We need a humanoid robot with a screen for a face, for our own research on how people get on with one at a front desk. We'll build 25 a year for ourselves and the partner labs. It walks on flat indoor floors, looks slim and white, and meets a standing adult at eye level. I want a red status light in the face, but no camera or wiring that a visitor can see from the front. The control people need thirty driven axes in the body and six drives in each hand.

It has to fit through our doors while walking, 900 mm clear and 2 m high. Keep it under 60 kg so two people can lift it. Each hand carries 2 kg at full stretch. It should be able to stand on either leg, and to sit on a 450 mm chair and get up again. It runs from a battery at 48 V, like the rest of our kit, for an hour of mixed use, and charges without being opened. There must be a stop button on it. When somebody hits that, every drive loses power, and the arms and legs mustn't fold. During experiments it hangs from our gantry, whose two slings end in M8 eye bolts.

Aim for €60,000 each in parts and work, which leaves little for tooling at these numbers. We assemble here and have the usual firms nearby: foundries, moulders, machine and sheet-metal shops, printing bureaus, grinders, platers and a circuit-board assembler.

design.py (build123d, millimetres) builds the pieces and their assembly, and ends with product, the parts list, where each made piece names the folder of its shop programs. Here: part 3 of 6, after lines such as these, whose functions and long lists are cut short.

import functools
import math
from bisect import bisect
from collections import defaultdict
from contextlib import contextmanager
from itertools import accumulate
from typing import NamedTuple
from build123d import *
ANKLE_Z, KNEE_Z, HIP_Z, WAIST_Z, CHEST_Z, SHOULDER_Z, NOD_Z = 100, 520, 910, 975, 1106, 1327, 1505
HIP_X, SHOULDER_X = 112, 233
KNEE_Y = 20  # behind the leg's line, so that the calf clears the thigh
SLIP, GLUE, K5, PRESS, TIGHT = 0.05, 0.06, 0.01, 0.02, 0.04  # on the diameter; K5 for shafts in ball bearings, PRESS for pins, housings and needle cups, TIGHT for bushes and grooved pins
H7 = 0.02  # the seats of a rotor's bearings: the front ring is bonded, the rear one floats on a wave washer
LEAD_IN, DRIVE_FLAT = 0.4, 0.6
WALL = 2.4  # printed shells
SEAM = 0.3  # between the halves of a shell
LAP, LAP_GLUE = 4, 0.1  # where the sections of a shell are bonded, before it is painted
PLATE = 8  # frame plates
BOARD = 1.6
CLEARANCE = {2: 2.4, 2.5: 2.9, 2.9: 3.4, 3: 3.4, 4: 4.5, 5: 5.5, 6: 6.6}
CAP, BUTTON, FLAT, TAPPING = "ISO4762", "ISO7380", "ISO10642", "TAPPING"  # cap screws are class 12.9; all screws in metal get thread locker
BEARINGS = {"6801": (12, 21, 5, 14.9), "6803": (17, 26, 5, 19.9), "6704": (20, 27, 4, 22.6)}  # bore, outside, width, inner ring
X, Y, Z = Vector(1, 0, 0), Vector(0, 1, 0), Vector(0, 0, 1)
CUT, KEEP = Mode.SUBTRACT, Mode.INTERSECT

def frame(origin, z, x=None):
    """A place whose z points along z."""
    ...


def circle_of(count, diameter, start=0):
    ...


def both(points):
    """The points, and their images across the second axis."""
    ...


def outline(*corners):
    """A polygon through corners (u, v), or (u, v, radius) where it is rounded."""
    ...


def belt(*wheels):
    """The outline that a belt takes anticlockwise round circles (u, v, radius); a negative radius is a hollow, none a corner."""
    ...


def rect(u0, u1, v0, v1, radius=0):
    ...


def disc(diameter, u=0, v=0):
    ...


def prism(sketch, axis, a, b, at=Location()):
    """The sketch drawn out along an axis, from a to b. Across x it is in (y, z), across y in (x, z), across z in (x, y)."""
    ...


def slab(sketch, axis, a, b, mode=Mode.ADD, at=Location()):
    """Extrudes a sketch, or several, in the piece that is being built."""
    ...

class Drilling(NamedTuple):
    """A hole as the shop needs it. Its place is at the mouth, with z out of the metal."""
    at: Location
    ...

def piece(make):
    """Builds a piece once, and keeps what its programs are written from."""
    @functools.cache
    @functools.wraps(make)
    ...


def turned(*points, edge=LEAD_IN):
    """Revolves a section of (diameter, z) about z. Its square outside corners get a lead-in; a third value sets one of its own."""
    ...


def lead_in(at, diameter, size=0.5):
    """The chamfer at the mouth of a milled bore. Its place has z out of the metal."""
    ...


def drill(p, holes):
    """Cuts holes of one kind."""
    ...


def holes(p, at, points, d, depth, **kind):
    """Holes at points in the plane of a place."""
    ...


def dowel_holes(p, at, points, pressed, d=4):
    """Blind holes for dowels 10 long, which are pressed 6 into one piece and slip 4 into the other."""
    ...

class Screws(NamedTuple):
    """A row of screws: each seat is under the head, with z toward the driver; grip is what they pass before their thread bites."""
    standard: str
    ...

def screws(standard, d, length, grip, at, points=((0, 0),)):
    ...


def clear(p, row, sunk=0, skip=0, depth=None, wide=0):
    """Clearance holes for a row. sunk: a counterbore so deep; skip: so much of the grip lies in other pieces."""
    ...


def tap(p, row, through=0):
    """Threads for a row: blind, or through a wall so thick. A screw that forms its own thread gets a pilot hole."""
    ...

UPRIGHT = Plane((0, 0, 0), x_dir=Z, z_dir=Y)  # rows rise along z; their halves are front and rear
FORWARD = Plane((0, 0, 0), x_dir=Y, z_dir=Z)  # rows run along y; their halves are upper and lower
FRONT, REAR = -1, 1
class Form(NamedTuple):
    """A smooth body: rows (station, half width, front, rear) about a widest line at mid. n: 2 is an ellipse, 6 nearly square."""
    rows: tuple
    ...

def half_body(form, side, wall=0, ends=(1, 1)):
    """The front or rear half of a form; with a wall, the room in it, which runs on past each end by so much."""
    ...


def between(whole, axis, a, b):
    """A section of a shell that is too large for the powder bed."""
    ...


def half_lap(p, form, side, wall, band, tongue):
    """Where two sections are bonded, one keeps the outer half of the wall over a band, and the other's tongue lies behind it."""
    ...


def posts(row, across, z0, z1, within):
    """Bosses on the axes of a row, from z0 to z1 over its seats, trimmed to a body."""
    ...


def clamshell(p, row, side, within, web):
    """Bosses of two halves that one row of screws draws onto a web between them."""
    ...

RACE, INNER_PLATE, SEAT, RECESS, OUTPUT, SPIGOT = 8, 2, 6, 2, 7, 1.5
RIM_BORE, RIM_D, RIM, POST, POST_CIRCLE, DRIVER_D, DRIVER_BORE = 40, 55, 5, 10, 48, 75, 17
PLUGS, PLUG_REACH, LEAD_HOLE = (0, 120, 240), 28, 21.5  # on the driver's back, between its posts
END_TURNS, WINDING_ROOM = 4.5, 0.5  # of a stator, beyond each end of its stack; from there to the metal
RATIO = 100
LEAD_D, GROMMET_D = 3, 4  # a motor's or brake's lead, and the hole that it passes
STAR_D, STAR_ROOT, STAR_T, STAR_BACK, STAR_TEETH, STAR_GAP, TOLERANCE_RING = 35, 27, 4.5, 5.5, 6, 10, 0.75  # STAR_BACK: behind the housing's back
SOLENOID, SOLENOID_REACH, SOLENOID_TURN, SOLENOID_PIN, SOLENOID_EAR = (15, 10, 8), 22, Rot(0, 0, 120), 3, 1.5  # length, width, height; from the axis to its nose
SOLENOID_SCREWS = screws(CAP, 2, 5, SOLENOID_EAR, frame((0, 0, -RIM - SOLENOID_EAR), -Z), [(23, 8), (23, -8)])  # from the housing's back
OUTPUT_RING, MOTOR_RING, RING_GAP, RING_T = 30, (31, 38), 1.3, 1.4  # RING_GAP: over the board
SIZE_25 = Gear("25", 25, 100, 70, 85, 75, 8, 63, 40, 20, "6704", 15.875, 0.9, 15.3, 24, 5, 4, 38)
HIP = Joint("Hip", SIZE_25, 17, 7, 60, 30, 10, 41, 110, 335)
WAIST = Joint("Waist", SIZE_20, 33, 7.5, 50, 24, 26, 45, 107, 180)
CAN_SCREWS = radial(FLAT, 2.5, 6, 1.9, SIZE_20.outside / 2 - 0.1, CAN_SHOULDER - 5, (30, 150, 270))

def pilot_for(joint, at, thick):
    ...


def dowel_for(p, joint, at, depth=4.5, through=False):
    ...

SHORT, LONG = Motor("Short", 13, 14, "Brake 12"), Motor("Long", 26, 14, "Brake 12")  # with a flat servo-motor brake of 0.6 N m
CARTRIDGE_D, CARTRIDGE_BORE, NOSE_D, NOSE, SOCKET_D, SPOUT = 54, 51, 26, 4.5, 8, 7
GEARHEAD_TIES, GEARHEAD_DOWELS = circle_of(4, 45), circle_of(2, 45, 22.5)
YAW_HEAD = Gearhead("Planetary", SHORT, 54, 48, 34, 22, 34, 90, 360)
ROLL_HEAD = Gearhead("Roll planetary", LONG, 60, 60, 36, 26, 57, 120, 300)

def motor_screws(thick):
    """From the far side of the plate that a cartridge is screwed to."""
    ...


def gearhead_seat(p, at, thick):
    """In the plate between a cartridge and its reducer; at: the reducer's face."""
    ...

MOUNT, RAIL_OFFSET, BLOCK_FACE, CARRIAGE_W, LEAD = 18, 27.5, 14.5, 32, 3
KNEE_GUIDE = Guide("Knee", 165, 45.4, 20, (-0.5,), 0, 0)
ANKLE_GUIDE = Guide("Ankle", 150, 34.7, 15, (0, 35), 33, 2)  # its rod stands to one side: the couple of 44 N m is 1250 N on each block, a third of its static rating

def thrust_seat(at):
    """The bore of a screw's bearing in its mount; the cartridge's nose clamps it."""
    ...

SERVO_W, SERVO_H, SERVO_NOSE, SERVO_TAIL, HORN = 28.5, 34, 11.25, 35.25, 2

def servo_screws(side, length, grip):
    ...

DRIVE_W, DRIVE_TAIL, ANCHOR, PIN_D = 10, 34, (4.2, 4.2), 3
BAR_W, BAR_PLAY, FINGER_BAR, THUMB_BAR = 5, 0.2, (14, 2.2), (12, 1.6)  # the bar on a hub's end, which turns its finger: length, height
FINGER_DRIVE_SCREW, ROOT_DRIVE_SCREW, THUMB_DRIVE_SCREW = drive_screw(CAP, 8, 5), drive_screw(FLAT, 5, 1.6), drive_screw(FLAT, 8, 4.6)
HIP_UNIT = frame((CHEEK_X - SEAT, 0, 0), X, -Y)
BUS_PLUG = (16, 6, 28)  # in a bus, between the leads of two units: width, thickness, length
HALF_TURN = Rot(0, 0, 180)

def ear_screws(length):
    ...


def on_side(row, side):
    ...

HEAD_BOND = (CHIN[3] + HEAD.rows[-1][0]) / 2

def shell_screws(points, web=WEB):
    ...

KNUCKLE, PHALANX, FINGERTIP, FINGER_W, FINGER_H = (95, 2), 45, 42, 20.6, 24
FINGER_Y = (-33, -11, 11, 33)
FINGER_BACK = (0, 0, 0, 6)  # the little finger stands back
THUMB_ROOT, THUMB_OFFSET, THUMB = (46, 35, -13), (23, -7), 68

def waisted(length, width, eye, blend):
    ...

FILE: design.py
@piece
def make_link(length, width, eye, bore, thick):
    """A bush is pressed into each eye."""
    with BuildPart() as p:
        slab(waisted(length, width, eye, 6), "z", 0, thick)
        holes(p, Pos(0, 0, thick), [(0, 0), (length, 0)], bore - PRESS, thick, ream=True)
    return p.part


@piece
def make_shoulder_screw(shoulder, length, thread, threaded, head, high):
    """z = 0 at the shoulder's end."""
    with BuildPart() as p:
        turned((0, -threaded), (thread, -threaded), (thread, 0), (shoulder - PRESS, 0), (shoulder - PRESS, length), (head, length), (head, length + high), (0, length + high), edge=0.2)
        slab(outline(*circle_of(6, 0.6 * thread / math.cos(math.pi / 6))), "z", length + high - 2, length + high, CUT)
    return p.part


def palm_screws():
    return [servo_screws(s, 8, 4.5) for s in (1, -1)]


def thumb_root(hand):
    """The first thumb drive: its hub lies along x, its body across the palm. hand: -1 has the thumb toward -y."""
    return frame((THUMB_ROOT[0], hand * THUMB_ROOT[1], THUMB_ROOT[2]), Z, Y * hand)


def thumb_knuckle(hand):
    """The second: its hub stands upright, its body lies in the thumb."""
    return frame((THUMB_ROOT[0], hand * (THUMB_ROOT[1] + THUMB_OFFSET[0]), THUMB_ROOT[2] + THUMB_OFFSET[1]), Y * hand, -X)


def knuckle(k, hand):
    return Pos(KNUCKLE[0] - FINGER_BACK[k], -hand * FINGER_Y[k], KNUCKLE[1])


def drive_socket(at):
    slab(rect(-DRIVE_W / 2 - 0.1, DRIVE_W / 2 + 0.1, -6, 6.2), "x", -DRIVE_TAIL, -5, CUT, at)
    slab(disc(5), "x", -DRIVE_TAIL - 9, -DRIVE_TAIL, CUT, at)


@piece
def make_palm(hand):
    end = KNUCKLE[0] - 12.5
    with BuildPart() as p:
        slab(outline(*[(x, s * y, r) for s, way in ((-1, 1), (1, -1)) for x, y, r in [(17.5, 17, 0), (60, 44, 20), (end, 44, 0)][::way]]), "z", -21, 21)
        slab(outline((15, -20, 0), (58, -21, 14), (end, -10, 0), (end, 15, 0), (70, 15, 10), (56, 21, 14), (15, 21, 0)), "y", -45, 45, KEEP)
        slab(rect(end - FINGER_BACK[3], end, -hand * 22, -hand * 45), "z", -21, 21, CUT)
        slab(rect(14, SERVO_TAIL + 0.3, -SERVO_W / 2, SERVO_W / 2), "z", -SERVO_H / 2 - 0.3, SERVO_H / 2 + 0.3, CUT)
        slab(outline(*[(x, s * y) for s, way in ((-1, 1), (1, -1)) for x, y in [(SERVO_TAIL, 14), (38, 26), (53, 35)][::way]]), "z", -2.4, 16, CUT)  # wiring
        slab(rect(THUMB_ROOT[0] - 9.2, THUMB_ROOT[0] + 9.2, hand * (THUMB_ROOT[1] - 12), hand * 50), "z", -22, -3.5, CUT)
        for at in (thumb_root(hand), *(knuckle(k, hand) for k in range(4))):
            drive_socket(at)
        slab(disc(5, THUMB_ROOT[0], -hand * 4), "z", THUMB_ROOT[2], 0, CUT)
        for row in (*palm_screws(), *(FINGER_DRIVE_SCREW.at(knuckle(k, hand)) for k in range(4))):
            clear(p, row, 14)
        clear(p, ROOT_DRIVE_SCREW.at(thumb_root(hand)), 0.3)
    return p.part


SLOT, BAR_SLOT = (-7.6, 5.4), BAR_W / 2  # the bar is a push fit across its slot


@piece
def make_phalanx():
    half = FINGER_H / 2
    with BuildPart() as p:
        slab(outline((-11, -11, 11), (PHALANX + 11, -11, 11), (PHALANX + 11, 11, 11), (PHALANX - 4, 11), (PHALANX / 2, half + 1, 40), (4, 11), (-11, 11, 11)), "y", -FINGER_W / 2, FINGER_W / 2)
        slab([outline((-12, -13), (12, -13), (12, 9), (3, 9), (3, 14), (-12, 14)), outline((PHALANX - 12, -13), (PHALANX + 12, -13), (PHALANX + 12, 14), (PHALANX - 12, 14))], "y", *SLOT, CUT)
        slab(rect(0, PHALANX, -13, 8), "y", SLOT[0], -5.2, CUT)
        slab(rect(-BAR_SLOT, BAR_SLOT, -13, FINGER_BAR[0] / 2 + BAR_PLAY), "y", SLOT[1], SLOT[1] + FINGER_BAR[1], CUT)
        holes(p, frame((0, FINGER_W / 2, 0), Y), [(0, 0), (PHALANX, 0)], PIN_D, FINGER_W)
    return p.part


@piece
def make_fingertip():
    with BuildPart() as p:
        slab(belt((0, 0, 10.5), (22, -1, 10.5), (FINGERTIP - 5, -3, 5), (24, 2, 9)), "y", -FINGER_W / 2, FINGER_W / 2)
        slab(outline((-12, -FINGER_W / 2), (FINGERTIP + 1, -FINGER_W / 2, 9), (FINGERTIP + 1, FINGER_W / 2, 9), (-12, FINGER_W / 2)), "z", -13, 13, KEEP)
        for s in (1, -1):
            slab(outline((-12, -13), (14.5, -13), (11.6, 0), (11.6, 13), (-12, 13)), "y", s * 5, s * FINGER_W, CUT)
        holes(p, frame((ANCHOR[0], 5, -ANCHOR[1]), Y), [(0, 0)], 2, 10)  # the crossed link's pin
        holes(p, frame((0, 5, 0), Y), [(0, 0)], PIN_D + 0.3, 10)
    return p.part


FINGER_LINK = math.hypot(PHALANX, 2 * ANCHOR[1])


@piece
def make_finger_link():
    with BuildPart() as p:
        slab(waisted(FINGER_LINK, 2.8, 4.6, 2), "z", 0, 1.52)
        holes(p, Pos(0, 0, 1.52), [(0, 0), (FINGER_LINK, 0)], 2.25, 1.52)
    return p.part


@piece
def make_thumb_base(hand):
    """From the first thumb drive's hub, with the palm's axes."""
    out, down = hand * THUMB_OFFSET[0], THUMB_OFFSET[1]
    reach, deep = hand * (THUMB_BAR[0] / 2 + BAR_PLAY), DRIVE_W / 2 + 0.2 + THUMB_BAR[1] + BAR_PLAY
    with BuildPart() as p:
        slab(belt(*[(0, 0, 8.5), (hand * 12, down - 5.6, 3), (out + hand * 5, down - 5.6, 3), (out + hand * 5, down + 5.6, 3), (hand * 10, 5, 3)][::hand]), "x", -8.6, 8.6)
        slab(rect(-10 * hand, 9.6 * hand, -20, 10), "x", -5.3, 5.3, CUT)
        slab(rect(out - hand * 9.8, out + hand * 10, down - 5.3, down + 5.3), "x", -9, 9, CUT)
        slab(rect(-10 * hand, reach, -BAR_SLOT, BAR_SLOT), "x", -deep, deep, CUT)
        slab(rect(-BAR_SLOT, BAR_SLOT, out - reach, out + 10 * hand), "z", down - deep, down + deep, CUT)
        holes(p, frame((8.6, 0, 0), X), [(0, 0)], PIN_D, 17.2)
        holes(p, Pos(0, out, down + 8.6), [(0, 0)], PIN_D, 17.2)
    return p.part


@piece
def make_thumb():
    """In its drive's frame: the tip lies toward -x."""
    with BuildPart() as p:
        slab(outline((-13, -11), (-13, 11), (-THUMB, 10, 5), (-THUMB, -10, 5)), "y", -11, 11)
        slab(rect(-11, 11, -11, 11, 5), "x", -THUMB, -13, KEEP)
        drive_socket(Location())
        clear(p, THUMB_DRIVE_SCREW, 0.4)
    return p.part


# ================================================================ hip: from the hip's centre, x outward
KNUCKLE_T, KNUCKLE_FLANGE = 14, 50
HIP_OUT = Pos(-HIP_X, 0, 0) * HIP_UNIT
KNUCKLE_SCREWS = SIZE_25.output(12, 3.5).at(HIP_OUT)
ROLL_MOTOR, ROLL_GEAR = frame((0, KNUCKLE_T / 2, 0), -Y), frame((0, -KNUCKLE_T / 2, 0), -Y)
ROLL_GEAR_SCREWS = screws(CAP, 4, 65, ROLL_HEAD.length - 4.2, ROLL_GEAR * Pos(0, 0, ROLL_HEAD.length - 4.2), GEARHEAD_TIES)
FORK_W, FORK_FRONT, FORK_REAR, BRIDGE = 36, -KNUCKLE_T / 2 - ROLL_HEAD.face, KNUCKLE_T / 2 - ROLL_HEAD.motor.end + 0.5, (-56, -36)
FORK_SCREWS = screws(CAP, 4, 12, 4.5, frame((0, FORK_FRONT - 4.5, 0), -Y), ROLL_HEAD.holes)
FORK_END, FORK_ARM_DOWELS = frame((0, FORK_REAR, sum(BRIDGE) / 2), Y), [(0, 5), (0, -5)]
FORK_ARM_SCREWS = screws(CAP, 5, 16, 4, FORK_END * Pos(0, 0, 4), both([(11, 0)]))
HOOD_FOOT, HOOD_ROOM, HOOD_T, HOOD_WALL, HOOD_SCREW = FORK_REAR + PLATE, 19.5, 4, 2.5, (13, -24)  # the guard over the cables at the spout, on which the robot sits
HOOD_SCREWS = screws(CAP, 4, 25, HOOD_ROOM - 1, frame((0, HOOD_FOOT + HOOD_ROOM - 1, HOOD_SCREW[1]), Y), both([(HOOD_SCREW[0], 0)]))
SADDLE_T, SADDLE_Y, SADDLE_LEAN = 1.5, 68, 35  # under the plug on a roll cartridge: at its thinnest; the plug's middle; above the level, toward the pelvis
ON_SADDLE = Pos(0, CARTRIDGE_D / 2 + SADDLE_T + BUS_PLUG[1] / 2)


def roll_plug(s):
    """On the cartridge's axis, with y toward the plug."""
    lean = math.radians(SADDLE_LEAN)
    return frame((0, SADDLE_Y, 0), Y, Vector(-s * math.cos(lean), 0, math.sin(lean)).cross(Y))


@piece
def make_plug_saddle():
    """It is bonded on the cartridge, under the half of the plug that stays."""
    width, _, length = BUS_PLUG
    with BuildPart() as p:
        slab(rect(-width / 2, width / 2, CARTRIDGE_D / 4, CARTRIDGE_D / 2 + SADDLE_T), "z", 0, length / 2)
        slab(disc(CARTRIDGE_D + GLUE), "z", 0, length / 2, CUT)
    return p.part


@piece
def make_hip_knuckle():
    face, r = HIP_OUT.position.X + OUTPUT, CARTRIDGE_D / 2
    with BuildPart() as p:
        slab(disc(KNUCKLE_FLANGE), "x", face, -r)
        slab(belt((0, 0, r), (-r, 26), (-r, -26)), "y", -KNUCKLE_T / 2, KNUCKLE_T / 2)
        slab(disc(NOSE_D), "y", -KNUCKLE_T / 2, KNUCKLE_T / 2, CUT)
        slab(rect(0, KNUCKLE_FLANGE, -3.5, 3.5), "x", face + SPIGOT, -r, CUT)  # cable way
        pilot_for(HIP, HIP_OUT, -r - face)
        gearhead_seat(p, ROLL_GEAR, KNUCKLE_T)
        clear(p, KNUCKLE_SCREWS, -r - face - KNUCKLE_SCREWS.grip)
        dowel_for(p, HIP, HIP_OUT, -r - face, True)
        clear(p, motor_screws(KNUCKLE_T).at(ROLL_MOTOR), 5)
        tap(p, ROLL_GEAR_SCREWS, KNUCKLE_T)
    return p.part


# ================================================================ thigh: from the floor under the hip
DECK_TOP, SCREW_Y, LEVER, LEVER_LEAN, KNEE_LINK = 736, -63, 50, 45, 142
DECK_LOW, FRAME_W, CHEEK_T, YAW_SHAFT_D = DECK_TOP - MOUNT, 26, 5, 30
KNEE_AXIS = Pos(0, SCREW_Y, DECK_TOP)
YAW_MOTOR, YAW_GEAR = Pos(0, 0, DECK_LOW), Pos(0, 0, DECK_TOP)
YAW_FACE, NECK_END = DECK_TOP + YAW_HEAD.face, HIP_Z + BRIDGE[0] - 2
YAW_BUSH, YAW_COLLAR, LOWER_BUSH_Z = (34, 12), (38, 2), YAW_FACE + 1  # two bushes take the leg's moments, and the upper one's collar the body's weight
NECK_FOOT, NECK_SPIGOT = YAW_HEAD.d + 4, 2.5  # the neck's foot fits over the reducer's ground case, which centres its bushes on the output
YAW_SCREWS = screws(CAP, 4, 80, 73, Pos(0, 0, YAW_FACE + 73), YAW_HEAD.holes)
YAW_GEAR_SCREWS = screws(CAP, 4, 65, YAW_HEAD.length + 6, YAW_GEAR * Pos(0, 0, YAW_HEAD.length + 6), GEARHEAD_TIES)
RAIL_Y = SCREW_Y + RAIL_OFFSET
DECK_SCREWS = screws(CAP, 4, 25, MOUNT - 4.5, Pos(0, 0, DECK_TOP - 4.5), both([(8, RAIL_Y + 4), (8, 34)]))
DECK_DOWELS = [(0, RAIL_Y + 4), (0, 34)]
LEVER_PIN = (KNEE_Y - LEVER * math.sin(math.radians(LEVER_LEAN)), KNEE_Z + LEVER * math.cos(math.radians(LEVER_LEAN)))
KNEE_CARRIAGE_Z = LEVER_PIN[1] + math.sqrt(KNEE_LINK ** 2 - (LEVER_PIN[0] - SCREW_Y) ** 2)
KNEE_SCREW, KNEE_RAIL_PLACE = 175, Pos(0, SCREW_Y, DECK_LOW - 2)
AXLE_END, KNEE_FORK, KNEE_SLOT = FRAME_W / 2 + CHEEK_T, (-11, 31, 600), (583, 7.2)  # the frame ends in a fork: the front, back and top of its cheeks; the slot's end and corners
LEVER_ROOM, FORK_BLEND, FORK_BLEND_LEAN = LEVER + 11, 8, 31  # round the knee; where a cheek runs into that arc, before the upright
AXLE_D, KNEE_NEEDLES, KNEE_SHIM = 20, (26, 12), 0.5  # two HK2012 cups run on the hardened axle
LEVER_W = FRAME_W - 2 * KNEE_SHIM - 0.1
THIGH = Form(((514, 26, -80, 17.5), (590, 29, -84, 32.5), (650, 32, -90, 44), (705, 34, -95, 46), (760, 32.6, -96, 45), (812, 31, -95.5, 42), (833, 27.5, -88, 37.5), (852, 22.5, -72, 32)), 4.5, UPRIGHT, -25, 16)
THIGH_BOND = 810  # the shells are sintered in two, bonded here, filled and painted
DECK_WAYS, THIGH_GRIP = both([(21, -28.5)]), (0, 33, THIGH_BOND + 1)  # where the leg's cable is laid into the deck, and where the shell holds it
THIGH_PLUGS = [Pos(FRAME_W / 2 + BUS_PLUG[1] / 2, 32.5, 690) * Rot(0, 0, 90), *(Pos(s * (FRAME_W + BUS_PLUG[0]) / 2, RAIL_Y + 4, 686) for s in (1, -1))]
LEG_WALL, SIGHT = 2, 0.29  # the shells end at the knee on a slope
THIGH_SADDLE = (HIP_Z - 7.5, 84.5)  # behind its front lip the roof dips, to pass under the pelvis when the leg swings in: centre, radius


def thigh_shell_screws(side):
    rows = [(CARTRIDGE_D / 2, y, DECK_TOP - MOUNT / 2) for y in ((-63, -36) if side == FRONT else (-12,))] + [(FRAME_W / 2, 33, 645)] * (side == REAR)
    return [Screws(BUTTON, 3, 8, 3, tuple(frame((s * (x + 3), y, z), X * s) for s in (1, -1))) for x, y, z in rows]


@piece
def make_hip_fork():
    half, low, top, yaw = FORK_W / 2, *BRIDGE, Pos(0, 0, -HIP_Z)
    with BuildPart() as p:
        slab(outline((-half, low), (half, low), (half, half, half), (-half, half, half)), "y", FORK_FRONT - 9, FORK_FRONT)
        slab(rect(-half, half, low, top), "y", FORK_FRONT, FORK_REAR)
        slab([rect(-12, 12, a, b, 6) for a, b in ((FORK_FRONT + 14, -22), (22, FORK_REAR - 20))], "z", low + 5, top, CUT)
        slab(disc(12 + SLIP), "y", FORK_FRONT - 9, FORK_FRONT, CUT)
        slab(disc(YAW_SHAFT_D + SLIP), "z", low, low + 1, CUT)
        lead_in(frame((0, 0, low), -Z), YAW_SHAFT_D + SLIP, 0.3)
        clear(p, FORK_SCREWS, 4.5)
        holes(p, frame((0, FORK_FRONT - 9, 0), -Y), ROLL_HEAD.dowels, 4 + PRESS, 9, ream=True)
        dowel_holes(p, frame((0, 0, low + 1), -Z), [(u, -v) for u, v in YAW_HEAD.dowels], False)
        dowel_holes(p, FORK_END, FORK_ARM_DOWELS, True)
        clear(p, YAW_SCREWS.at(yaw), top - (YAW_FACE + YAW_SCREWS.grip - HIP_Z), depth=YAW_FACE + YAW_SCREWS.grip - HIP_Z - low - 1)
        tap(p, FORK_ARM_SCREWS)
    return p.part


@piece
def make_hip_fork_arm():
    half = FORK_W / 2
    with BuildPart() as p:
        slab(outline((-half, BRIDGE[0]), (half, BRIDGE[0]), (half, half, half), (-half, half, half)), "y", FORK_REAR, FORK_REAR + PLATE)
        slab(disc(BEARINGS["6803"][1] - PRESS), "y", FORK_REAR, FORK_REAR + 5.5, CUT)
        slab(disc(23), "y", FORK_REAR, FORK_REAR + PLATE, CUT)
        lead_in(frame((0, FORK_REAR, 0), -Y), BEARINGS["6803"][1] - PRESS)
        clear(p, FORK_ARM_SCREWS, PLATE - FORK_ARM_SCREWS.grip)
        holes(p, FORK_END * Pos(0, 0, PLATE), FORK_ARM_DOWELS, 4 + PRESS, PLATE, ream=True)
        tap(p, HOOD_SCREWS, PLATE)
    return p.part


@piece
def make_hip_guard():
    """A roof on two walls. One cable comes in over the walls, and the other leaves between them."""
    half, (x, z), roof = FORK_W / 2, HOOD_SCREW, HOOD_FOOT + HOOD_ROOM
    inside = half - HOOD_WALL
    wall = [(half, BRIDGE[0]), (half, 0), (inside, 0), (inside, z + 11, 4), (x - 5.5, z + 3.5, 4), (x - 5.5, z - 3.5, 4), (inside, z - 11, 4), (inside, BRIDGE[0])]
    with BuildPart() as p:
        slab(outline(*both([(half, BRIDGE[0]), (half, half, half)])), "y", roof, roof + HOOD_T)
        slab([outline(*((s * u, *rest) for u, *rest in wall)) for s in (1, -1)], "y", HOOD_FOOT, roof)
        clear(p, HOOD_SCREWS, HOOD_ROOM + HOOD_T - HOOD_SCREWS.grip)
    return p.part


@piece
def make_yaw_shaft():
    top = HIP_Z + BRIDGE[0] + 1
    with BuildPart() as p:
        turned((11, YAW_FACE + 3, 0), (12 + SLIP, YAW_FACE + 3), (12 + SLIP, YAW_FACE), (YAW_SHAFT_D - SLIP, YAW_FACE), (YAW_SHAFT_D - SLIP, top), (11, top))
        for end in (Pos(0, 0, top), frame((0, 0, YAW_FACE), -Z)):
            holes(p, end, YAW_HEAD.holes, CLEARANCE[4], (top - YAW_FACE) / 2 + 2, through=False)
        dowel_holes(p, Pos(0, 0, top), YAW_HEAD.dowels, True)
        dowel_holes(p, frame((0, 0, YAW_FACE), -Z), [(u, -v) for u, v in YAW_HEAD.dowels], False)
    return p.part


@piece
def make_thigh_neck():
    foot, seat, low, high = DECK_TOP + YAW_HEAD.length, YAW_BUSH[0] - TIGHT, LOWER_BUSH_Z + YAW_BUSH[1], NECK_END - YAW_BUSH[1] - 2
    with BuildPart() as p:
        turned((YAW_HEAD.hub + 1, foot), (YAW_HEAD.d + H7, foot), (YAW_HEAD.d + H7, foot - NECK_SPIGOT), (NECK_FOOT, foot - NECK_SPIGOT), (NECK_FOOT, foot + 6), (37.6, foot + 6), (37.6, NECK_END, 0.2),
               (seat, NECK_END), (seat, high), (31, high), (31, low), (seat, low), (seat, LOWER_BUSH_Z, 0.3), (YAW_HEAD.hub + 1, LOWER_BUSH_Z))
        holes(p, frame((0, 0, foot), -Z), GEARHEAD_TIES, CLEARANCE[4], 6)
    return p.part

@piece
def make_collar_bush():
    """z = 0 under its collar."""
    (d, length), (collar, thick) = YAW_BUSH, YAW_COLLAR
    with BuildPart() as p:
        turned((YAW_SHAFT_D, -length - 2), (d, -length - 2), (d, 0), (collar, 0), (collar, thick), (YAW_SHAFT_D, thick), edge=0.2)
    return p.part


@piece
def make_thigh_deck():
    r = CARTRIDGE_D / 2
    hollow = (FRAME_W / 2 + 4, math.sqrt((r + 4) ** 2 - (FRAME_W / 2 + 4) ** 2))
    with BuildPart() as p:
        slab(belt((0, SCREW_Y, r), (0, 0, r), (*hollow, -4), (FRAME_W / 2 - 4, 37, 4), (4 - FRAME_W / 2, 37, 4), (-hollow[0], hollow[1], -4), (0, 0, r)), "z", DECK_LOW, DECK_TOP)
        slab(disc(NOSE_D), "z", DECK_LOW, DECK_TOP, CUT)
        for x, y in DECK_WAYS:  # open to the side, so that no plug has to pass
            slab([disc(7, x, y), rect(x, 2 * x, y - 2.7, y + 2.7)], "z", DECK_LOW, DECK_TOP, CUT)
        thrust_seat(KNEE_AXIS)
        gearhead_seat(p, YAW_GEAR, MOUNT)
        dowel_holes(p, frame((0, 0, DECK_LOW), -Z), [(u, -v) for u, v in DECK_DOWELS], True)
        clear(p, motor_screws(MOUNT).at(YAW_MOTOR), 5)
        clear(p, motor_screws(MOUNT).at(KNEE_AXIS * Rot(180, 0, 0)), 5)
        tap(p, YAW_GEAR_SCREWS, MOUNT)
        clear(p, DECK_SCREWS, 4.5)
        for side in (FRONT, REAR):
            tap(p, thigh_shell_screws(side)[0])
        tap(p, thigh_shell_screws(FRONT)[1])
    return p.part


@piece
def make_thigh_frame():
    """The knee's two cheeks are part of it, and are bored in line."""
    r, low, floor = CARTRIDGE_D / 2 + 0.5, KNEE_RAIL_PLACE.position.Z - KNEE_GUIDE.rail, DECK_LOW + YAW_HEAD.motor.end - SPOUT - 18
    (front, back, top), (slot, corner), half, lean, reach = KNEE_FORK, KNEE_SLOT, FRAME_W / 2, math.radians(FORK_BLEND_LEAN), LEVER_ROOM - FORK_BLEND + 0.5
    blend = (KNEE_Y - reach * math.sin(lean), KNEE_Z + reach * math.cos(lean), -FORK_BLEND)
    with BuildPart() as p:
        slab(outline((RAIL_Y, DECK_LOW), (RAIL_Y, top), (back, top), (41, 655, 30), (41, DECK_LOW), (r, DECK_LOW), (r, floor, 12), (-r, floor, 12), (-r, DECK_LOW)), "x", -half, half)
        slab(belt((RAIL_Y, top), (RAIL_Y, low), (RAIL_Y + 2.5, low), (KNEE_Y, KNEE_Z, -LEVER_ROOM), blend, (KNEE_Y, KNEE_Z, AXLE_D / 2 + 6), (KNEE_Y, top - 24, 15), (back, top)), "x", -AXLE_END, AXLE_END)
        for s in (1, -1):
            slab(outline((RAIL_Y, low), (front, low), (front, top, 8), (back, top), (back, top + 1), (RAIL_Y, top + 1)), "x", s * half, s * AXLE_END, CUT)
        slab(outline(*both([(half, KNEE_Z - AXLE_D), (half, slot, corner)])), "y", blend[0], 45, CUT)
        slab(disc(AXLE_D + H7, KNEE_Y, KNEE_Z), "x", -AXLE_END, AXLE_END, CUT)
        for s in (1, -1):
            lead_in(frame((s * AXLE_END, KNEE_Y, KNEE_Z), X * s), AXLE_D + H7, 0.3)
        tap(p, DECK_SCREWS)
        dowel_holes(p, Pos(0, 0, DECK_LOW), DECK_DOWELS, False)
        tap(p, KNEE_GUIDE.rail_screws.at(KNEE_RAIL_PLACE))
        tap(p, thigh_shell_screws(REAR)[1]._replace(seats=thigh_shell_screws(REAR)[1].seats[:1]), FRAME_W)
    return p.part


AXLE_TIP, AXLE_WASHER = AXLE_END + 0.1, 1.5  # the axle stands proud of the fork, so that its screw clamps the washer on it and not the knee
AXLE_SCREW = screws(BUTTON, 5, 12, AXLE_WASHER, frame((-AXLE_TIP - AXLE_WASHER, KNEE_Y, KNEE_Z), -X))
AXLE_PLACE = frame((0, KNEE_Y, KNEE_Z), X)


@piece
def make_knee_axle():
    with BuildPart() as p:
        turned((0, -AXLE_TIP), (AXLE_D, -AXLE_TIP), (AXLE_D, AXLE_END), (AXLE_D + 5, AXLE_END), (AXLE_D + 5, AXLE_END + 2), (0, AXLE_END + 2))
        tap(p, AXLE_SCREW.seen_from(AXLE_PLACE))
    return p.part


@piece
def make_bus_plug():
    width, thick, length = BUS_PLUG
    with BuildPart() as p:
        slab(rect(-width / 2, width / 2, -thick / 2, thick / 2, 0.8), "z", -length / 2, length / 2)
    return p.part


def thigh_ends(inset):
    ends = outline((-110, 522 + SIGHT * 110 - 40 * bool(inset)), (60, 522 - SIGHT * 60 - 40 * bool(inset)), (60, 835 - 0.19 * 60 - inset), (-110, 835 + 0.19 * 110 - inset))
    return ends.cut(disc(2 * (THIGH_SADDLE[1] + inset), 0, THIGH_SADDLE[0])).face()


@piece
def make_thigh_shell(side):
    whole = half_body(THIGH, side)
    with BuildPart() as p:
        add(whole)
        slab(thigh_ends(0), "x", -50, 50, KEEP)
        add(half_body(THIGH, side, LEG_WALL).intersect(prism(thigh_ends(LEG_WALL), "x", -50, 50)).solids(), mode=CUT)
        if side == FRONT:
            slab(outline(*both([(20, 500), (17.5, 559, 5)])), "y", -100, -50, CUT)  # for the kneecap
        else:
            slab(outline(*both([(19.5, -40), (19.5, 19.5, 19.5)])), "z", 815, 860, CUT)
            slab(outline(*both([(21, 500), (21, 604, 8)])), "y", -3, 60, CUT)  # hollow of the knee
            slab(outline((-10, 500), (-10, 536, 12), (45, 576), (45, 500)), "x", -40, 40, CUT)
            x, y, z = THIGH_GRIP
            add(prism(rect(x - 8, x + 8, y - 7, 60, 4), "z", z, z + 5).intersect(whole).solids())
            slab([disc(10, x, y), rect(x - 2.7, x + 2.7, y - 8, y)], "z", z, z + 5, CUT)
            slab(rect(x - 4, x + 4, z + 5, 840, 1), "y", 22, 60, CUT)  # cable way
        for row in thigh_shell_screws(side):
            posts(row, 10, -row.grip, 30, whole)
            clear(p, row, 30)
    return p.part


def leg_section(shell, form, side, bond, upper):
    """The upper section's tongue lies in the lower one."""
    with BuildPart() as p:
        add(between(shell, "z", bond, bond + (400 if upper else -400)))
        half_lap(p, form, side, LEG_WALL, prism(rect(-100, 100, -130, 130), "z", bond - LAP + 0.3 * upper, bond), tongue=upper)
    return p.part


@piece
def make_thigh_section(side, upper):
    return leg_section(make_thigh_shell(side), THIGH, side, THIGH_BOND, upper)


# ================================================================ shin and ankle
SPINE_T, SPINE_TOP, SPINE_LOW, SPINE_HALF, MOUNT_TOP = 12, 470, 156, 38, 325
ANKLE_SCREW, ANKLE_CARRIAGE_Z, ANKLE_TRAVEL = 163, 210, 36
ROD_Y, STUD, EYE_END = 40, 13, 28
ROD_D, ROD_FLATS, ROD_RELIEF, JAM_NUT = 9.5, (8, 12), 4, (10, 3)  # a turnbuckle, locked by two thin nuts; the flats and a nut: across, long
ROD_THREAD = (EYE_END - 10, EYE_END + JAM_NUT[1] + 3)  # from a ball's centre; the upper one is left-handed
ROD_X = CARRIAGE_W / 2 + STUD
ANKLE_SCREW_Y = SPINE_T / 2 + RAIL_OFFSET
ROD_LENGTH = math.hypot(ROD_Y - ANKLE_SCREW_Y, ANKLE_CARRIAGE_Z - ANKLE_Z)
LEVER_SCREWS = Screws(CAP, 5, 20, SPINE_T - 3, tuple(frame((x, 3 - SPINE_T / 2, z), -Y) for x, z in both([(6.5, 430), (6.5, 460)])))
MOUNT_HALF, MOUNT_FOOT = 18, (10, 40)  # half the mount's body; its two feet: thick, long
MOUNT_FACE = frame((0, RAIL_OFFSET, -MOUNT_FOOT[1] / 2), -Y)  # in a screw axis's frame
MOUNT_SCREWS, MOUNT_DOWELS = screws(CAP, 5, 20, MOUNT_FOOT[0], MOUNT_FACE * Pos(0, 0, MOUNT_FOOT[0]), [(22.5, 12), (-22.5, -12)]), both([(22.5, 0)])
LUG_T, LUG_FACE, LUG_DOWELS = 9, frame((SPINE_HALF, 0, 187), X), [(0, 9.5), (0, -9.5)]
LUG_SEAT = 16 - PRESS  # R6, from which the drawn cup takes its size
LUG_CUP, ANKLE_WASHER = (SPINE_HALF + 0.2, SPINE_HALF + 8.2), (24, 1.5)  # the cup lies under the lug's face, where a washer takes the side thrust: across, thick
LUG_SCREWS = screws(CAP, 5, 14, 4, LUG_FACE * Pos(0, 0, 4), [(0, z) for z in (-19, 0, 19)])
SHIN = Form(((82, 50, -67, 52), (130, 50.3, -67, 58), (200, 50, -67, 64), (280, 47.5, -67, 67), (360, 44, -67, 66.5), (390, 42.2, -66.5, 64.3), (412, 41, -66, 54), (470, 36.5, -64, 33), (524, 33, -62, 17)), 4.5, UPRIGHT, 0, 30)
SHIN_SCREWS = shell_screws(both([(29, 276), (21, 402)]), SPINE_T)._replace(length=25)
SHIN_PLUG = frame((0, 0, MOUNT_TOP - SHORT.end + SPOUT + 16), Y)
KNEECAP = Form(((464, 4, -72, -60), (470, 10, -75.5, -60), (482, 15, -78, -60), (500, 17.6, -79.5, -60), (522, 17.6, -80, -60), (542, 15.2, -78.5, -60), (549, 13.5, -76, -60)), 2.8, UPRIGHT, -66, 12)
KNEECAP_SCREWS = Screws(TAPPING, 2.9, 13, 6, tuple(frame((0, KNEECAP.mid - SEAM / 2 + 6, z), Y) for z in (484, 504)))
GUARD_PLACE, GUARD_T, GUARD_SPIGOT = Pos(54.5, 0, ANKLE_Z) * Rot(0, -3, 0), 4, 7
GUARD_SCREWS = screws(TAPPING, 2.9, 13, GUARD_T + 2, frame((GUARD_T + 2, 0, 0), X), both([(21, 11)]))
SHIN_BOND = 340  # the shells are sintered in two, bonded here, filled and painted


def ankle_axis(side):
    return Pos(0, side * ANKLE_SCREW_Y, MOUNT_TOP) * (HALF_TURN if side == REAR else Location())


def ankle_rail(side):
    return ankle_axis(side) * Pos(0, 0, SPINE_LOW + ANKLE_GUIDE.rail - MOUNT_TOP)


@piece
def make_knee_lever():
    half, back, seat = LEVER_W / 2, SPINE_T / 2, KNEE_NEEDLES[0] - PRESS
    with BuildPart() as p:
        slab(belt((back, 420), (22, 420), (KNEE_Y, KNEE_Z, 18), (*LEVER_PIN, 8.5), (-12, 508, -10), (-back, SPINE_TOP), (back + 0.01, SPINE_TOP)), "x", -half, half)
        slab(disc(13, *LEVER_PIN), "x", -CARRIAGE_W / 2, CARRIAGE_W / 2)
        slab(disc(6.6, back - 1.9, SPINE_TOP - 1.9), "x", -half, half, CUT)  # relief for the spine's corner
        slab(disc(seat, KNEE_Y, KNEE_Z), "x", -half, half, CUT)  # one bore for both cups, which a stepped mandrel presses in flush
        for s in (1, -1):
            lead_in(frame((s * half, KNEE_Y, KNEE_Z), X * s), seat)
        tap(p, screws(CAP, 6, 7, 0, frame((CARRIAGE_W / 2, *LEVER_PIN), X)), CARRIAGE_W)
        tap(p, LEVER_SCREWS)
    return p.part


@piece
def make_shin_spine():
    half, top = SPINE_T / 2, SHIN_PLUG.position.Z + BUS_PLUG[1] / 2
    with BuildPart() as p:
        slab(outline(*both([(SPINE_HALF, SPINE_LOW), (SPINE_HALF, 216), (35, 290), (30, 420, 10), (13, SPINE_TOP)])), "y", -half, half)
        slab([outline(*both([(18, 335, 8), (18, 372, 8), (11, 392, 8), (11, top, 2.5)])), *(rect(s * 13, s * 27, 222, 264, 6.9) for s in (1, -1))], "y", -half, half, CUT)
        clear(p, LEVER_SCREWS, 3)
        clear(p, SHIN_SCREWS, skip=4)
        tap(p, ANKLE_GUIDE.rail_screws.at(ankle_rail(FRONT)), SPINE_T)
        holes(p, ankle_axis(FRONT) * MOUNT_FACE, MOUNT_DOWELS, 5 - PRESS, SPINE_T, ream=True)
        for side, turn in ((FRONT, Location()), (REAR, HALF_TURN)):
            tap(p, MOUNT_SCREWS.at(ankle_axis(side)), SPINE_T)
            tap(p, LUG_SCREWS.at(turn))
            dowel_holes(p, turn * LUG_FACE, LUG_DOWELS, True)
    return p.part


@piece
def make_ankle_mount():
    """In a screw axis's frame. Two dowels take the screw's thrust, and the feet its moment."""
    r, (thick, long) = CARTRIDGE_D / 2, MOUNT_FOOT
    with BuildPart() as p:
        slab(outline((-MOUNT_HALF, -20, 7), (MOUNT_HALF, -20, 7), (MOUNT_HALF, RAIL_OFFSET), (-MOUNT_HALF, RAIL_OFFSET)), "z", -MOUNT, 0)
        slab([rect(s * (CARRIAGE_W / 2 + 1.5), s * (r + 0.5), RAIL_OFFSET - thick, RAIL_OFFSET) for s in (1, -1)], "z", -long, 0)
        thrust_seat(Location())
        clear(p, motor_screws(MOUNT).at(Rot(180, 0, 0)), 5)
        clear(p, MOUNT_SCREWS)
        holes(p, MOUNT_FACE * Pos(0, 0, thick), MOUNT_DOWELS, 5 + PRESS, thick, ream=True)
    return p.part


@piece
def make_ankle_lug():
    with BuildPart() as p:
        slab(belt((0, ANKLE_Z, 14), (5, 210, 5), (-5, 210, 5)), "x", SPINE_HALF, SPINE_HALF + LUG_T)
        slab(disc(LUG_SEAT, 0, ANKLE_Z), "x", SPINE_HALF, LUG_CUP[1], CUT)
        slab(disc(JOURNAL_D + 1.5, 0, ANKLE_Z), "x", SPINE_HALF, SPINE_HALF + LUG_T, CUT)
        lead_in(frame((SPINE_HALF, 0, ANKLE_Z), -X), LUG_SEAT)
        clear(p, LUG_SCREWS, LUG_T - LUG_SCREWS.grip)
        holes(p, LUG_FACE * Pos(0, 0, LUG_T), LUG_DOWELS, 4 + PRESS, LUG_T, ream=True)
    return p.part


CROSS_D, CROSS_FLAT, YOKE_W, YOKE_LOW = 32, 13, CARRIAGE_W, 25
CROSS_ARM, JOURNAL_D, JOURNAL = 20, 12, (SPINE_HALF - ANKLE_WASHER[1] - SLIP, LUG_CUP[1])
CROSS_PLACE = frame((0, 0, ANKLE_Z), X, Z)


@piece
def make_ankle_cross():
    """z along the pitch axis."""
    shoulder, end = JOURNAL
    with BuildPart() as p:
        turned((0, -end), (JOURNAL_D, -end), (JOURNAL_D, -shoulder), (CROSS_ARM, -shoulder), (CROSS_ARM, -13, 1), (CROSS_D, -13), (CROSS_D, 13), (CROSS_ARM, 13, 1), (CROSS_ARM, shoulder),
               (JOURNAL_D, shoulder), (JOURNAL_D, end), (0, end))
        for s in (1, -1):
            slab(rect(-CROSS_D, CROSS_D, s * CROSS_FLAT, s * CROSS_D), "z", -14, 14, CUT)
        holes(p, frame((0, CROSS_FLAT, 0), Y), [(0, 0)], 14 - PRESS, 2 * CROSS_FLAT, ream=True)
        for s in (1, -1):
            lead_in(frame((0, s * CROSS_FLAT, 0), Y * s), 14 - PRESS)
    return p.part


@piece
def make_ball_stud():
    """z = 0 at the ball's centre."""
    with BuildPart() as p:
        turned((0, -STUD - 8), (6, -STUD - 8), (6, -STUD), (11, -STUD), (11, 2.5 - STUD), (7, 4.5 - STUD), (7, 0), (0, 0), edge=0)
        Sphere(7)
    return p.part


@piece
def make_rod_eye():
    """z along the ball's stud; the shank points to +x."""
    with BuildPart() as p:
        slab(disc(20), "z", -3, 3)
        slab(disc(10), "x", 8.5, EYE_END)
        Sphere(7.03, mode=CUT)
        holes(p, frame((EYE_END, 0, 0), X), [(0, 0)], 5, 14, through=False, tap=6, tap_depth=13)
    return p.part


@piece
def make_ankle_rod():
    (tip, end), (across, long) = ROD_THREAD, ROD_FLATS
    low = [(0, tip, 0), (6, tip, 0.6), (6, end, 0), (4.6, end, 0), (4.6, end + ROD_RELIEF, 0), (ROD_D, end + ROD_RELIEF, LEAD_IN)]
    with BuildPart() as p:
        turned(*low, *((d, ROD_LENGTH - z, edge) for d, z, edge in reversed(low)))
        slab([rect(s * across / 2, s * ROD_D, -ROD_D, ROD_D) for s in (1, -1)], "z", (ROD_LENGTH - long) / 2, (ROD_LENGTH + long) / 2, CUT)
    return p.part


@piece
def make_jam_nut():
    across, thick = JAM_NUT
    with BuildPart() as p:
        slab(outline(*circle_of(6, across / math.cos(math.pi / 6))), "z", 0, thick)
        slab(disc(6), "z", 0, thick, CUT)
    return p.part


def shin_ends(inset):
    low = 40 * bool(inset)
    return outline((-90, 89 - low), (90, 102 - low), (90, 501 - SIGHT * 90 - inset), (-90, 501 + SIGHT * 90 - inset))


@piece
def make_shin_shell(side):
    whole = half_body(SHIN, side)
    with BuildPart() as p:
        add(whole)
        slab(shin_ends(0), "x", -60, 60, KEEP)
        add(half_body(SHIN, side, LEG_WALL).intersect(prism(shin_ends(LEG_WALL), "x", -60, 60)).solids(), mode=CUT)
        slab(rect(-21.5, 21.5, -30, 70, 6), "z", 440, 530, CUT)  # hollow of the knee
        slab(disc(10, 22, 14), "z", 480, 530, CUT)  # cable way
        if side == FRONT:
            slab(rect(-9, 9, 475, 512, 6), "y", KNEECAP.mid - SEAM / 2, KNEECAP.mid - SEAM / 2 + KNEECAP_SCREWS.grip)
            clear(p, KNEECAP_SCREWS)
        for turn in (Location(), HALF_TURN):
            row = on_side(GUARD_SCREWS.at(turn * GUARD_PLACE), side)
            slab(disc(12), "z", -row.grip - 8, -row.grip, at=row.seats[0])
            tap(p, row, 8)
        clamshell(p, SHIN_SCREWS, side, whole, SPINE_T)
    return p.part


@piece
def make_shin_section(side, upper):
    return leg_section(make_shin_shell(side), SHIN, side, SHIN_BOND, upper)


@piece
def make_kneecap():
    with BuildPart() as p:
        add(half_body(KNEECAP, FRONT))
        tap(p, KNEECAP_SCREWS)
    return p.part


@piece
def make_ankle_guard():
    """A soft flap, which the rolling foot pushes aside."""
    with BuildPart() as p:
        slab(belt((-64, -66, 3), (6, 0, 42), (14, 60, 6), (6, 0, 42)), "x", 0, GUARD_T)
        drill(p, [Drilling(seat * Pos(0, 0, -2), GUARD_SPIGOT + 0.4, GUARD_T) for seat in GUARD_SCREWS.seats])
    return p.part


@piece
def make_ankle_cap():
    with BuildPart() as p:
        revolve(Face(Wire.make_polygon([(GUARD_T, 0, 0), (GUARD_T, 0, 36), (GUARD_T + 2.5, 0, 35), (GUARD_T + 5.5, 0, 26), (GUARD_T + 6, 0, 0)])), Axis.X)
        for seat in GUARD_SCREWS.seats:  # these seat on the shell, so that the screws don't crush the flap
            slab(disc(GUARD_SPIGOT), "z", -GUARD_SCREWS.grip, -1, at=seat)
        clear(p, GUARD_SCREWS, 5)
    return p.part


# ================================================================ foot
SOLE_T, SOLE_PLATE_T, CELL_D, CELL_H = 4, 4.76, 16, 10
TOE, HEEL, SOLE_HALF = -160, 95, 41
CELLS = both([(23, TOE + 34), (23, HEEL - 26)])
CELL_LOW = SOLE_T + SOLE_PLATE_T
FOOT_PLATE_LOW = CELL_LOW + CELL_H
CELL_LOWER_SCREWS = screws(FLAT, 4, 10, SOLE_PLATE_T, frame((0, 0, SOLE_T), -Z), [(u, -v) for u, v in CELLS])
CELL_UPPER_SCREWS = screws(FLAT, 4, 10, YOKE_LOW - FOOT_PLATE_LOW - 0.3, Pos(0, 0, YOKE_LOW - 0.3), CELLS)
YOKE_SCREWS = screws(FLAT, 5, 16, YOKE_LOW - FOOT_PLATE_LOW, frame((0, 0, FOOT_PLATE_LOW), -Z), [(u, v) for u in (9, -9) for v in (15, -15)])
FOOT_COVER_SCREWS = screws(TAPPING, 2.9, 13, YOKE_LOW - FOOT_PLATE_LOW, frame((0, 0, FOOT_PLATE_LOW), -Z), [(0, 96), (0, -52)])
FOOT = Form(((TOE - 3, 39.5, 0, 32), (-125, 42, 0, 41), (-75, 44, 0, 53), (-54, 44, 0, 49), (-30, 44, 0, 37), (40, 43.5, 0, 36.5), (HEEL + 3, 40, 0, 34)), 6, FORWARD, 9, 14)
INSTEP_R, FOOT_WAY = 60, (-23, 0)
FOOT_UNITS = {"Load cell amplifier": ((24, 14, 6), frame((0, -55, YOKE_LOW), Z, Y))}


def sole_outline(inset):
    return outline(*both([(SOLE_HALF - 2 - inset, TOE + inset, 8), (SOLE_HALF + 1 - inset, -60, 200), (SOLE_HALF - 2 - inset, HEEL - inset, 8)]))


@piece
def make_foot_yoke():
    half = CROSS_FLAT + 0.2
    with BuildPart() as p:
        slab(outline(*both([(23, YOKE_LOW), (21, ANKLE_Z - 42, 12), (50, ANKLE_Z - 10, 8), (50, ANKLE_Z + 11, 8), (half, ANKLE_Z + 13), (half, ANKLE_Z - 24, 6)])), "x", -YOKE_W / 2, YOKE_W / 2)
        slab(rect(-11, 11, YOKE_LOW + 18, ANKLE_Z - 33, 6), "x", -YOKE_W / 2, YOKE_W / 2, CUT)
        holes(p, frame((0, -50, ANKLE_Z), -Y), [(0, 0)], 10 - PRESS, 80.6, through=False, ream=True)  # the pin stops on its floor
        holes(p, frame((0, 50, ANKLE_Z), Y), [(0, 0)], 4, 20, through=False)  # to drive it out
        for y, through in ((-ROD_Y, YOKE_W / 2), (ROD_Y, 0)):  # the rods' studs
            tap(p, screws(CAP, 6, 8, 0, frame((YOKE_W / 2, y, ANKLE_Z), X)), through)
        tap(p, YOKE_SCREWS)
    return p.part


@piece
def make_foot_plate():
    with BuildPart() as p:
        slab(outline(*both([(33, TOE + 24, 8), (33, HEEL - 16, 8)])), "z", FOOT_PLATE_LOW, YOKE_LOW)
        slab([rect(s * 8, s * 25, a, b, 6) for s in (1, -1) for a, b in ((-112, -76), (30, 56))], "z", FOOT_PLATE_LOW, YOKE_LOW, CUT)
        clear(p, CELL_UPPER_SCREWS, 0.3)
        for row in (YOKE_SCREWS, FOOT_COVER_SCREWS):
            clear(p, row)
        for size, place in FOOT_UNITS.values():
            tap(p, ear_screws(size[0]).at(place), YOKE_LOW - FOOT_PLATE_LOW)
    return p.part


@piece
def make_sole_plate():
    with BuildPart() as p:
        slab(sole_outline(1), "z", SOLE_T, CELL_LOW)
        slab([rect(-24, 24, a, b, 8) for a, b in ((-108, -40), (-28, 28))], "z", SOLE_T, CELL_LOW, CUT)
        clear(p, CELL_LOWER_SCREWS)
    return p.part


@piece
def make_sole():
    with BuildPart() as p:
        slab(sole_outline(0), "z", 0, SOLE_T)
    return p.part


@piece
def make_load_cell():
    with BuildPart() as p:
        turned((0, 0), (CELL_D, 0), (CELL_D, CELL_H - 1), (9, CELL_H - 1), (9, CELL_H), (0, CELL_H))
        tap(p, screws(CAP, 4, 4, 0, Pos(0, 0, CELL_H)), CELL_H)
    return p.part


@piece
def make_foot_cover():
    whole, ankle = half_body(FOOT, REAR), Pos(0, 0, ANKLE_Z)
    instep = Solid.make_sphere(INSTEP_R).moved(ankle).cut(Solid.make_sphere(INSTEP_R - WALL).moved(ankle)).intersect(prism(rect(-21, 21, -70, -23.6), "z", 40, ANKLE_Z + 4)).solids()
    with BuildPart() as p:
        add(whole)
        add(instep)
        slab(rect(-21, 21, -26.4, -23.6), "z", 30, 52)
        add(half_body(FOOT, REAR, 2, (-2, -2)), mode=CUT)
        slab(rect(-YOKE_W / 2 - 0.5, YOKE_W / 2 + 0.5, -23.5, 23.5), "z", 20, 60, CUT)
        slab(disc(8, *FOOT_WAY), "z", 20, 60, CUT)  # cable way
        posts(FOOT_COVER_SCREWS, 12, -40, -FOOT_COVER_SCREWS.grip, whole)
        tap(p, FOOT_COVER_SCREWS)
    return p.part


# ================================================================ putting it together
PLACES, BODIES = defaultdict(list), defaultdict(list)
JOINS, JOINTS, LOOPS, COUPLES, DRIVES, TOOLS, CABLES, ORDER = [], [], [], [], [], [], [], [[]]
HANDS = (("left", 1), ("right", -1))
CLEAR = 320  # a move that takes any piece clear of the rest


def numbers(v):
    return [round(c, 4) + 0 for c in Vector(v)]


def point(at, x=0, y=0, z=0):
    return numbers((at * Pos(x, y, z)).position)


def along(at, way):
    return numbers(Vector(point(at, *way)) - at.position)


def copy(name, at, body):
    PLACES[name].append(at)
    BODIES[body].append(f"{name}-{len(PLACES[name])}")
    return BODIES[body][-1]


def step(names, way=None, travel=CLEAR):
    """way: where it comes from, or several moves from its place outward."""
    how = {} if way is None or not ORDER[-1] else {"path": way} if isinstance(way[0], list) else {"from": numbers(way), "travel": travel}
    ORDER[-1].append({"put": names, **how})


def put(name, at, body, way=None, **joins):
    """One copy in one step; press=, glue= name what it is joined to."""
    made = copy(name, at, body)
    step([made], None if way is None else way if isinstance(way, list) else list(way))
    JOINS.extend([made, other, how] for how, other in joins.items())
    return made


def bond(shell, at, body, way, pins=()):
    """A shell from its two sections."""
    lower = put(f"{shell} lower", at, body)
    for u, v in pins:
        put("Dowel 2x10", at * Pos(u, v, HEAD_BOND - 5), body, Z, glue=lower)
    put(f"{shell} upper", at, body, way, glue=lower)
    return lower


def dowels(at, points, body, held_by, name="Dowel 4x10", deep=6):
    """Pressed into a face, whose place has z out of the metal."""
    made = [copy(name, at * Pos(u, v, -deep), body) for u, v in points]
    step(made, along(at, Z), deep + 2)
    JOINS.extend([dowel, held_by, "press"] for dowel in made)


def put_unit(way, *parts):
    """The parts (name, place, body) of one bought unit."""
    names = [copy(*part) for part in parts]
    step(names, None if way is None else list(way))
    return names


def screw_name(row):
    return f"{ {CAP: 'Cap screw M', BUTTON: 'Button screw M', FLAT: 'Countersunk screw M', TAPPING: 'Tapping screw '}[row.standard]}{row.d:g}x{row.length:g}"


def fasten(row, at, body):
    ways = defaultdict(list)
    for seat in row.at(at).seats:
        ways[tuple(along(seat, Z))].append(copy(screw_name(row), seat, body))
    for way, names in ways.items():
        step(names, list(way), row.length + 2)


@contextmanager
def group(name, way=None):
    """What is built aside, and then put in as one."""
    ORDER.append([])
    yield
    steps = ORDER.pop()
    if not ORDER[-1]:
        return ORDER[-1].extend(steps)
    ORDER[-1].append({"group": name, "steps": steps})
    step([f"@{name}"], way if isinstance(way, list) else list(way))


def hinge(name, on, moves, at, axis, span=None, kind="hinge"):
    JOINTS.append({"name": name, "type": kind, "on": on, "moves": moves, "at": point(at), "axis": along(at, axis), **({"range": span} if span else {})})


def drive(name, by, rated, peak, speed, **more):
    DRIVES.append({"joint": name, "by": by, "rated": rated, "peak": peak, "speed": speed, **more})


def cable(d, *runs):
    """Runs are (body, place, corner, corner, ...); each corner is rounded to three diameters."""
    corners = [(body, (at * Pos(*spot)).position) for body, at, *spots in runs for spot in spots]
    ways = [(b - a).normalized() for (_, a), (_, b) in zip(corners, corners[1:])]
    through = [(*corners[0], ways[0])]
    for (body, here), before, after in zip(corners[1:], ways, ways[1:]):
        reach = 3.05 * d * math.tan(math.radians(before.get_angle(after)) / 2)
        through += [(body, here - before * reach, before), (body, here + after * reach, after)] if reach > 0.5 else [(body, here, after)]
    through.append((*corners[-1], ways[-1]))
    CABLES.append({"d": d, "finish": "black rubber", "through": [[body, numbers(spot), numbers(way)] for body, spot, way in through]})


def bearing(number, at, shaft, body, way):
    """Pressed onto a shaft that turns; its outer ring is joined to its housing later."""
    inner, outer = put_unit(way, (f"Bearing {number} inner", at, shaft[1]), (f"Bearing {number} outer", at, body))
    JOINS.append([inner, shaft[0], "press"])
    return outer


def strain_wave_joint(name, j, at, fixed, moving, plate, axis, span, cover=False):
    """A whole joint, screwed to its link's plate from behind."""
    g, rotor, front, rear = j.gear, f"{name} rotor", along(at, Z), along(at, -Z)
    spline, generator = ("Waist circular spline", "Waist wave generator") if j is WAIST else (f"Circular spline {g.name}", f"Wave generator {g.name}")

    def z(height):
        return at * Pos(0, 0, height)

    with group(f"{name} joint", rear):
        housing = put(f"{j.name} gear housing", at, fixed)
        with group(f"{name} output", front):
            flange = put(f"Output flange {g.name}", at, moving)
            inner, outer = put_unit(rear, (f"Crossed roller {g.name} inner", z(-RACE), moving), (f"Crossed roller {g.name} outer", z(-RACE), fixed))
            put(f"Inner plate {g.name}", at, moving, rear)
            tube = put(f"{j.name} cable tube", at, moving, rear, glue=flange)
            dowels(z(OUTPUT), g.dowel, moving, flange, f"Dowel {g.out_d}x10")
        JOINS.extend([[inner, flange, "glue"], [outer, housing, "press"]])
        flexspline = put(f"{j.name} flexspline", at, moving, rear)
        dowels(at * frame((0, 0, -RACE - INNER_PLATE - 3), -Z), g.flex_dowels, moving, flange, deep=10)
        fasten(g.flex_screws, at, moving)
        put(spline, z(j.gear_end), fixed, rear)
        with group(f"{name} motor", rear):
            case = put(f"{j.name} motor housing", at, fixed)
            put("Lead grommet 4", z(j.winding_floor - 4) * Pos(LEAD_HOLE, 0), fixed, rear, press=case)
            stator = put(f"Stator {j.stator}x{j.stack}", z(j.stack_end), fixed, front, glue=case)
            put(f"Wave washer {g.bearing}", z(j.back + 1), fixed, front)
            with group(f"{name} shaft", front):
                shaft = put(f"{j.name} rotor shaft", at, rotor)
                magnets = put(f"Rotor {j.stator}x{j.stack}", z(j.stack_end), rotor, front, glue=shaft)
                width = BEARINGS[g.bearing][2]
                rings = [bearing(g.bearing, z(face - width), (shaft, rotor), fixed, way) for face, way in ((j.front_bearing, front), (j.rear_bearing, rear))]
            put(f"Support plate {g.name}", z(j.gear_end), fixed, front, glue=rings[0])
            generator = put(generator, z(j.gear_end + 0.3), rotor, front, glue=shaft)
            slipping = put(f"Tolerance ring {g.name}", z(j.back - STAR_BACK), rotor, rear, press=shaft)
            put(f"Star wheel {g.name}", z(j.back - STAR_BACK), rotor, rear, press=slipping)
        fasten(j.tie_screws, at, fixed)
        put("Brake solenoid", at * j.solenoid, fixed, rear)
        fasten(SOLENOID_SCREWS, at * j.solenoid, fixed)
        put(f"Motor encoder ring {g.name}", z(j.board + RING_GAP), rotor, rear, glue=shaft)
        put(f"Output encoder ring {g.name}", z(j.board + RING_GAP), moving, rear, glue=tube)
        driver = put("Joint driver", z(j.board - BOARD), fixed, rear)
        put(f"Tube bush {g.name}", z(j.board - BOARD), fixed, rear, glue=driver)
        if cover:
            put(f"{j.name} joint cover", at, fixed, rear)
        fasten(j.cover_screws if cover else j.board_screws, at, fixed)
        if j is WAIST:
            put("Waist joint cover", at, fixed, rear)
            fasten(CAN_SCREWS, at, fixed)
    put(f"Lip seal {g.name}", z(1), fixed, front, press=plate)
    fasten(g.mount, at, fixed)
    hinge(name, fixed, moving, at, axis, span)
    hinge(rotor, fixed, rotor, at, axis)
    COUPLES.append({"follows": rotor, "drive": name, "ratio": -RATIO, "between": [generator, flexspline], "unit": True})
    drive(name, [stator, magnets], j.rated, j.peak, j.speed, brake=True)
    cable(LEAD_D, (fixed, at, (LEAD_HOLE, 0, j.stack_end - END_TURNS), (LEAD_HOLE, 0, j.board)))
    for lead in PAIR:
        cable(1.5, (fixed, at * j.solenoid, (31 + lead, SOLENOID[1] / 2, -3), (31 + lead, 12, -3), (31 + lead, 12, -POST)))
